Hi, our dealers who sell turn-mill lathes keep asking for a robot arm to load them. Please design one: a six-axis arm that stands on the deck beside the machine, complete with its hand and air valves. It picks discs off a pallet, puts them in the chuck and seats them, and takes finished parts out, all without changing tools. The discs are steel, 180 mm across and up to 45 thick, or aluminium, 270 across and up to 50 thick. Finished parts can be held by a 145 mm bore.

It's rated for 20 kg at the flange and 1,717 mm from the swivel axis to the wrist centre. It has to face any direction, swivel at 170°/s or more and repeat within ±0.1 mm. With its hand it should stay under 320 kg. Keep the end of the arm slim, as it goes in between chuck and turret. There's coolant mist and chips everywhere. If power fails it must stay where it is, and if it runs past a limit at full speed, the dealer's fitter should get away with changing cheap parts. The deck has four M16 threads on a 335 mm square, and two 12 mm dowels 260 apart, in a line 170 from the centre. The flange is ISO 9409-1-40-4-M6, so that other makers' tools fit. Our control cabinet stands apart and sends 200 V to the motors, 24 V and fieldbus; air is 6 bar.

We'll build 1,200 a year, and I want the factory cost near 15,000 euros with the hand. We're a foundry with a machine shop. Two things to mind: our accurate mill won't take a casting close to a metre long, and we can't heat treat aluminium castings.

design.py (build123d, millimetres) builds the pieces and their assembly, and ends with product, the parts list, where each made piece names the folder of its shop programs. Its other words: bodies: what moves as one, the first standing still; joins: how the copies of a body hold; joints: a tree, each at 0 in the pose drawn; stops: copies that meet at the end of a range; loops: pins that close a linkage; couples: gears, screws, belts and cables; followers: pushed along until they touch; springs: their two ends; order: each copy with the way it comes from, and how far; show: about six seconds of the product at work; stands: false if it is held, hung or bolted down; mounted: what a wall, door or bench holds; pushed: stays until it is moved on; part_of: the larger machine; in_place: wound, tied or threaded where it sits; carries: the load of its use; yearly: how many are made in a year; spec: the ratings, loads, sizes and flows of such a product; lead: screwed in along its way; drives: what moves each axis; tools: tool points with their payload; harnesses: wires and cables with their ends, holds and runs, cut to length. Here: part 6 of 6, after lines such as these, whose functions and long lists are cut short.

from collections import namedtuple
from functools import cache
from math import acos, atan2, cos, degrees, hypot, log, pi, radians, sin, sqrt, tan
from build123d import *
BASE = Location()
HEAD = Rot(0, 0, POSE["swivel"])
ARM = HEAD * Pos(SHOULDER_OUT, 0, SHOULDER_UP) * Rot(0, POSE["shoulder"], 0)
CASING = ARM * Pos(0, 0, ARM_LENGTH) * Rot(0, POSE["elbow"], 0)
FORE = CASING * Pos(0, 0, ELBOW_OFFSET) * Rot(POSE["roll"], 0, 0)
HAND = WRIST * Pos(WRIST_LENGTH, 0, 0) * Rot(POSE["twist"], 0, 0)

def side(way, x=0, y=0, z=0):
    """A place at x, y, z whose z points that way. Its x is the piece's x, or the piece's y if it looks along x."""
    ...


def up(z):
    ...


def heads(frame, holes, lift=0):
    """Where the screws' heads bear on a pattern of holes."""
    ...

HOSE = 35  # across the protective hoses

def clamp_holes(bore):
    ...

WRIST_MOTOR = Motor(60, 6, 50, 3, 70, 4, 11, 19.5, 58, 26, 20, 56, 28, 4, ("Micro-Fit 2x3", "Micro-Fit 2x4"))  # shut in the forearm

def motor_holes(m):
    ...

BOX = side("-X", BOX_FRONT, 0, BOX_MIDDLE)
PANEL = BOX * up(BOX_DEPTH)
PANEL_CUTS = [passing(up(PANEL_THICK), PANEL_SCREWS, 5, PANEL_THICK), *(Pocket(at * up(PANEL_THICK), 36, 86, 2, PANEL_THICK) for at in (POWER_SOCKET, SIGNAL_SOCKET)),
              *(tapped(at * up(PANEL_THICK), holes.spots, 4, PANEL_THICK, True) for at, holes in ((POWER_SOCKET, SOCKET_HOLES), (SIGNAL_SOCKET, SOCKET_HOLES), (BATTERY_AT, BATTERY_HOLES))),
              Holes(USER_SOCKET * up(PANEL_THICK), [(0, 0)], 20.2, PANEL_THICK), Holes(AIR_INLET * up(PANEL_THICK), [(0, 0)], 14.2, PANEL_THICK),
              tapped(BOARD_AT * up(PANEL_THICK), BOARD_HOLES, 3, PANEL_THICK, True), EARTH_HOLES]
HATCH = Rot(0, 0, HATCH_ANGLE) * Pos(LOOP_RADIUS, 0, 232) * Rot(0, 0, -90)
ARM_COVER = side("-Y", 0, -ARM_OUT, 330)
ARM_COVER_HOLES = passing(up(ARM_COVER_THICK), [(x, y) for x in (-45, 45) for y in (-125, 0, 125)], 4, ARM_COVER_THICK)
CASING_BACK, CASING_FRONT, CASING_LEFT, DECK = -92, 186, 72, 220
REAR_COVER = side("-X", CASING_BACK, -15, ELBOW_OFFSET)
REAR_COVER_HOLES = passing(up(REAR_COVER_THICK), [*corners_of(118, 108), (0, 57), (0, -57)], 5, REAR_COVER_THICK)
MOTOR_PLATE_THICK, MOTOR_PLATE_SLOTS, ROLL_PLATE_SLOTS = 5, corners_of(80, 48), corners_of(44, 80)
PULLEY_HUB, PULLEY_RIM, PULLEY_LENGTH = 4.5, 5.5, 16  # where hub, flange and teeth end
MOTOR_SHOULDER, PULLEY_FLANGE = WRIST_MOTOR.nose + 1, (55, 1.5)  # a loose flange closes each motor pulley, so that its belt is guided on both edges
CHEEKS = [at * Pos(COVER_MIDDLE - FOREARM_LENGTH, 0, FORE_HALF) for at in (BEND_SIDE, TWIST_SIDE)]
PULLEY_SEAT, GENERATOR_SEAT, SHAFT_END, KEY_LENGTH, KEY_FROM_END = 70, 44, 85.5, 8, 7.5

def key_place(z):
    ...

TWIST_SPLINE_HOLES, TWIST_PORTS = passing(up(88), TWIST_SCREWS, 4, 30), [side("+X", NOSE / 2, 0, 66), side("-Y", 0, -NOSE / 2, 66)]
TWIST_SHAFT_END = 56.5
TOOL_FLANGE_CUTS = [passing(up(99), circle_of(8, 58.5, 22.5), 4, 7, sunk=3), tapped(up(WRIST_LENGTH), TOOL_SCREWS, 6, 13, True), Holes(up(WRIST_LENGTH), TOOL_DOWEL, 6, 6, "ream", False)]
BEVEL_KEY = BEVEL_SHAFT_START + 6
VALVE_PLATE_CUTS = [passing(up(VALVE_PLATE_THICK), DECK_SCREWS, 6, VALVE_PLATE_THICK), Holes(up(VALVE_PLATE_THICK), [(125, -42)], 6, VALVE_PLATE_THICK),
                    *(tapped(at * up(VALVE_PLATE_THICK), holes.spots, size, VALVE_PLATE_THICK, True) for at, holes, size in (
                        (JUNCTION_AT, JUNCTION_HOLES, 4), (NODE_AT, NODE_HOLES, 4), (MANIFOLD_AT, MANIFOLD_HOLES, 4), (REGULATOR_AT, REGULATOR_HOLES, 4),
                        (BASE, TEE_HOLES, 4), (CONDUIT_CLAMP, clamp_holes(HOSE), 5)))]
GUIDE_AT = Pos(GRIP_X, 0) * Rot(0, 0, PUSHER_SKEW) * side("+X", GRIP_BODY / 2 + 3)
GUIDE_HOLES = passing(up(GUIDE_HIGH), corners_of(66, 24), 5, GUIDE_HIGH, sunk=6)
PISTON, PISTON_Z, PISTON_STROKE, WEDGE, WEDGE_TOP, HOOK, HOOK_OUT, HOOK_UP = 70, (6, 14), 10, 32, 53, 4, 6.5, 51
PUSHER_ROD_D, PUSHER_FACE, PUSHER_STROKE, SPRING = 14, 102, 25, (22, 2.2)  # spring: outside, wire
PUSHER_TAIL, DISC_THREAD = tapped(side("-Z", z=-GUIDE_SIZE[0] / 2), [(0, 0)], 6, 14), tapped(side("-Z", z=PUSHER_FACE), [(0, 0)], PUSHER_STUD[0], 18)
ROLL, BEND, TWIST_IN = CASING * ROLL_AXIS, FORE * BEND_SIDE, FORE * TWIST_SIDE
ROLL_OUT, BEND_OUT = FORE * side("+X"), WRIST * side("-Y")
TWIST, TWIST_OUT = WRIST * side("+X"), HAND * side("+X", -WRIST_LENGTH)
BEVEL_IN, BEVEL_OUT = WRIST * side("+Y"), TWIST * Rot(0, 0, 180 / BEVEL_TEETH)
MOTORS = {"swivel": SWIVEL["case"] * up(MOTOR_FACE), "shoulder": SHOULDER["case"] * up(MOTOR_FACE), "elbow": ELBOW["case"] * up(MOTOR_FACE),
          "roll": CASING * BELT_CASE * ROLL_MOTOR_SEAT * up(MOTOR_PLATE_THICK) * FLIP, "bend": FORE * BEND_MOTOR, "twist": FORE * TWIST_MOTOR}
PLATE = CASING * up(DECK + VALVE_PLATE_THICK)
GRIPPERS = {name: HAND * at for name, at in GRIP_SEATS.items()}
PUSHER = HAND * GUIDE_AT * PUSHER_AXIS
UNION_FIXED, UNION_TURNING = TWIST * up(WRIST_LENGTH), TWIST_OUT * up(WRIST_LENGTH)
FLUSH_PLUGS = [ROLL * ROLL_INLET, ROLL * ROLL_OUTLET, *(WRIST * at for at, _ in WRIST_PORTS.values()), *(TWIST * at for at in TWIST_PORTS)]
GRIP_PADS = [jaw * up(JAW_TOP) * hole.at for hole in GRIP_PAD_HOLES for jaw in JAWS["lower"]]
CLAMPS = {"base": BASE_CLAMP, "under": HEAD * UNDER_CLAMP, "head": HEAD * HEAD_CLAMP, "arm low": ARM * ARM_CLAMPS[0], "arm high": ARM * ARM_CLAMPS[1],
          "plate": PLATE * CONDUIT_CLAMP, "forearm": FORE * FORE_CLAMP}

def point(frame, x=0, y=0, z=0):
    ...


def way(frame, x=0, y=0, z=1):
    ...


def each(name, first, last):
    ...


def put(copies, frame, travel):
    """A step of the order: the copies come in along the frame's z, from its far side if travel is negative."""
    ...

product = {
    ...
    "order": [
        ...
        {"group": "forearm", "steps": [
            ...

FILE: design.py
            {"group": "twist input", "steps": [
                {"put": ["Bevel holder-1"]},
                {"group": "driven bevel shaft", "steps": [
                    {"put": ["Driven bevel shaft-1"]},
                    put(["Bearing 6901 outer ring-4", "Bearing 6901 inner ring-4"], BEVEL_OUT, -20),
                    put(["Shim-3"], BEVEL_OUT, -15),
                    put(["Key-6"], BEVEL_OUT * key_place(BEVEL_KEY), 4),
                    put(["Driven bevel gear-1"], BEVEL_OUT, -15),
                    put(["End washer-5"], BEVEL_OUT, -5),
                    put(["End screw-8"], BEVEL_OUT, -15),
                ]},
                put(["@driven bevel shaft"], BEVEL_OUT, -40),
                put(["Shim-4"], TWIST, 25),
                put(["Bearing 6901 outer ring-5", "Bearing 6901 inner ring-5"], TWIST, 25),
                put(["Key-4"], BEVEL_OUT * key_place(TWIST_SHAFT_END - KEY_FROM_END), 4),
                put(["Twist wave generator-1"], TWIST, 20),
                put(["End washer-3"], BEVEL_OUT * up(TWIST_SHAFT_END + 0.5), 5),
                put(["End screw-4"], BEVEL_OUT * up(TWIST_SHAFT_END + 0.5) * up(1.2), 15),
            ]},
            put(["@twist input"], TWIST, 50) | {"lead": -180, "at": point(TWIST)},  # the spiral teeth turn into mesh
            put(["Twist circular spline-1", "Twist flexspline-1", "Twist roller bearing-1", "Twist seal-1"], TWIST, 25),
            *(put([f"Flush plug-{k}"], FLUSH_PLUGS[k - 1], 12) for k in (6, 7)),
            put(each("Twist reducer screw", 1, 8), heads(TWIST, TWIST_SPLINE_HOLES)[0], 50),
            {"group": "tool flange", "steps": [
                {"put": ["Tool flange-1"]},
                put(["Dowel-1"], TWIST, 12),
            ]},
            put(["@tool flange"], TWIST, 10),
            put(each("Tool flange screw", 1, 8), heads(TWIST_OUT, TOOL_FLANGE_CUTS[0])[0], 15),
            {"group": "twist motor", "steps": [
                {"put": ["Wrist motor stator-2", "Wrist motor rotor-2", "Wrist motor brake-2", "Wrist motor encoder-2"]},
                put(["Wrist motor plate-2"], MOTORS["twist"], 25),
                put(each("Wrist motor screw", 9, 12), heads(MOTORS["twist"], motor_holes(WRIST_MOTOR))[0], 15),
                put(["Wrist motor pulley-2"], MOTORS["twist"], 20),
                put(["Pulley flange-3"], MOTORS["twist"], 5),
                put(["End screw-6"], MOTORS["twist"] * up(MOTOR_SHOULDER + PULLEY_LENGTH + PULLEY_FLANGE[1]), 15),
            ]},
            put(["@twist motor"], MOTORS["twist"], 115),
            put(each("Motor plate screw", 9, 12), MOTORS["twist"] * up(MOTOR_PLATE_THICK), 17),
            {"put": ["Twist belt-1"], "in_place": "wound"},
        ]},
        put(["@forearm"], ROLL, 30),
        *({"put": each("Neck screw", first, first + 3), "path": [way(ROLL_OUT, z=30), way(ROLL_OUT, 0, aside, 0)]} for first, aside in ((1, 120), (5, -120))),
        {"group": "bend motor", "steps": [
            {"put": ["Wrist motor stator-1", "Wrist motor rotor-1", "Wrist motor brake-1", "Wrist motor encoder-1"]},
            put(["Wrist motor plate-1"], MOTORS["bend"], 25),
            put(each("Wrist motor screw", 5, 8), heads(MOTORS["bend"], motor_holes(WRIST_MOTOR))[0], 15),
            put(["Wrist motor pulley-1"], MOTORS["bend"], 20),
            put(["Pulley flange-2"], MOTORS["bend"], 5),
            put(["End screw-5"], MOTORS["bend"] * up(MOTOR_SHOULDER + PULLEY_LENGTH + PULLEY_FLANGE[1]), 15),
        ]},
        put(["@bend motor"], MOTORS["bend"], 115),
        put(each("Motor plate screw", 5, 8), MOTORS["bend"] * up(MOTOR_PLATE_THICK), 17),
        {"put": ["Bend belt-1"], "in_place": "wound"},
        {"put": ["Side cover-1"], "path": [way(FORE * CHEEKS[0], z=50), way(FORE, z=400)]},
        {"put": each("Side cover screw", 1, 12), "path": [way(FORE * CHEEKS[0], z=50), way(FORE, z=400)]},
        {"put": ["Side cover-2"], "path": [way(FORE * CHEEKS[1], z=50), way(FORE, z=400)]},
        {"put": each("Side cover screw", 13, 24), "path": [way(FORE * CHEEKS[1], z=50), way(FORE, z=400)]},
        put(["Loom clamp-1"], BASE, 225),
        put(["Loom clamp screw-1"], BASE, 235),
        {"group": "hatch", "steps": [  # built round the looms, which are drawn up through the hatch for it
            {"put": ["Long hatch cover-1"]},
            put(["Clamp hanger-1"], BASE, -15),
            put(each("Hanger screw", 1, 2), BASE, 17),
            put(["Loom clamp-2"], BASE, -25),
            put(["Loom clamp screw-2"], BASE, -35),
            put(["Power loom grommet-1", "Signal loom grommet-1"], HEAD * HATCH * side("-X"), 20),
        ]},
        put(["@hatch"], BASE, 85),
        put(["Short hatch cover-1"], HEAD * HATCH * side("-X"), 40),
        put(each("Hatch screw", 1, 6), BASE, 15),
        put(["@connector plate"], BOX, 60),
        put(each("Plate screw", 1, 6), heads(PANEL, PANEL_CUTS[0])[0], 19),
        *(step for k, name in enumerate(("head", "arm low", "arm high"), 1) for step in (put([f"Hose clamp-{k}"], CLAMPS[name], 60), put(each("Clamp screw", 2 * k - 1, 2 * k), CLAMPS[name], 19))),
        put(["Rear cover-1"], CASING * REAR_COVER, 30),
        put(each("Rear cover screw", 1, 6), heads(CASING * REAR_COVER, REAR_COVER_HOLES)[0], 80),
        put(["Grommet-1"], CASING * REAR_COVER, 12),
        put(["Valve plate-1"], PLATE, 20),
        put(each("Valve plate screw", 1, 4), heads(CASING * up(DECK), VALVE_PLATE_CUTS[0])[0], 21),
        put(["Junction box-1"], PLATE, 70),
        put(each("Junction box screw", 1, 2), PLATE, 13),
        put(["Bus tee-1"], PLATE, 70),
        put(each("Bus tee screw", 1, 2), PLATE, 30),
        put(["Bus node-1"], PLATE, 70),
        put(each("Bus node screw", 1, 2), PLATE, 40),
        put(["Valve manifold-1"], PLATE, 70),
        put(each("Valve manifold screw", 1, 4), PLATE, 17),
        put(["Regulator-1"], PLATE, 70),
        put(each("Regulator screw", 1, 2), PLATE, 13),
        put(["Gauge-1"], PLATE, 12),
        put(["Trunk plug-1"], PLATE, 15),
        put(["Drop plug-1"], PLATE, 15),
        put(["Conduit holder-1"], CLAMPS["plate"], 20),
        put(each("Short clamp screw", 1, 2), heads(CLAMPS["plate"], clamp_holes(HOSE))[0], 17),
        put(["Hose clamp-4"], CLAMPS["forearm"], 20),
        put(each("Clamp screw", 7, 8), heads(CLAMPS["forearm"], clamp_holes(HOSE))[0], 19),
        put(["Feed-through rotor-1", "Feed-through stator-1"], TWIST, 25),
        put(each("Adapter screw", 1, 4), TWIST, 35),
        {"group": "bracket", "steps": [
            {"put": ["Gripper bracket-1"]},
            put(["Dowel-2"], TWIST, -12),
            put(["Gripper dowel-1"], GRIPPERS["upper"], 35),
        ]},
        put(["@bracket"], TWIST, 20),
        *({"put": each("Bracket screw", first, first + 1), "path": [way(UNION_TURNING, z=28), way(UNION_TURNING, 0, aside, 0)]} for first, aside in ((1, 60), (3, -60))),
        put(["Gripper body-1", "Gripper piston-1", *each("Gripper jaw", 1, 3)], GRIPPERS["lower"], 55),
        put(each("Gripper screw", 1, 3), GRIPPERS["lower"], 80),
        put(["Gripper body-2", "Gripper piston-2", *each("Gripper jaw", 4, 6)], GRIPPERS["upper"], 55),
        put(each("Gripper screw", 4, 6), GRIPPERS["upper"], 80),
        put(each("Long finger", 1, 3), GRIPPERS["lower"], 10),
        put(each("Finger screw", 1, 6), GRIPPERS["lower"], 25),
        put(each("Short finger", 1, 3), GRIPPERS["upper"], 10),
        put(each("Finger screw", 7, 12), GRIPPERS["upper"], 25),
        *(put([f"Grip pad-{k}"], at, 12) for k, at in enumerate(GRIP_PADS, 1)),
        put(["Pusher guide-1"], TWIST, 15),
        put(each("Guide screw", 1, 4), heads(HAND * GUIDE_AT, GUIDE_HOLES)[0], 35),
        put(["Pusher rod-1"], PUSHER, 90),
        put(["Pusher washer-1"], PUSHER, -8),
        put(["Pusher washer screw-1"], PUSHER * PUSHER_TAIL.at * up(2), 19),
        put(["Stop sleeve-1"], PUSHER, 50),
        put(["Pusher spring-1"], PUSHER, 90),
        put(["Pusher disc-1"], PUSHER, 20),
        put(["Junction lid-1"], PLATE, 15),
        put(each("Lid screw", 1, 4), PLATE, 21),
        put(["Arm cover-1"], ARM * ARM_COVER, 20),
        put(each("Cover screw", 1, 6), heads(ARM * ARM_COVER, ARM_COVER_HOLES)[0], 15),
    ],
    "show": [
        {"move": {"shoulder": 14, "elbow": -8, "lower gripper": PISTON_STROKE}, "seconds": 0.5},
        {"move": {"lower gripper": 0}, "seconds": 0.2},
        {"move": {"shoulder": 20, "elbow": -55, "roll": 108, "bend": 72, "twist": -22}, "seconds": 1.1},
        {"move": {"swivel": 100, "shoulder": 55, "elbow": -85, "bend": 64, "twist": -112}, "seconds": 1.2},
        {"move": {"swivel": 94}, "seconds": 0.3},
        {"move": {"lower gripper": PISTON_STROKE}, "seconds": 0.2},
        {"move": {"swivel": 102}, "seconds": 0.3},
        {"move": {"twist": -22}, "seconds": 0.3},
        {"move": {"swivel": 94, "pusher": PUSHER_STROKE}, "seconds": 0.3},
        {"move": {"swivel": 102, "pusher": 0}, "seconds": 0.3},
        {"move": {"swivel": 110, "twist": -112}, "seconds": 0.5},
        {"move": {"upper gripper": PISTON_STROKE}, "seconds": 0.2},
        {"move": {"swivel": 0, "shoulder": 0, "elbow": 0, "roll": 0, "bend": 0, "twist": 0}, "seconds": 1.5},
        {"move": {"lower gripper": 0, "upper gripper": 0}, "seconds": 0.2},
    ],
    "carries": [{"on": ["Tool flange-1"], "newtons": 200}],
    "stands": False,
    "mounted": ["Base-1"],  # its anchor bolts are M16 x 50; their 27 mm in the deck are left out with the deck
    "part_of": "lathe loading cell",
    "spec": {"grams": 280000, "volts": 200, "mates": [["Tool flange-1", "PCD 40"]]},
}
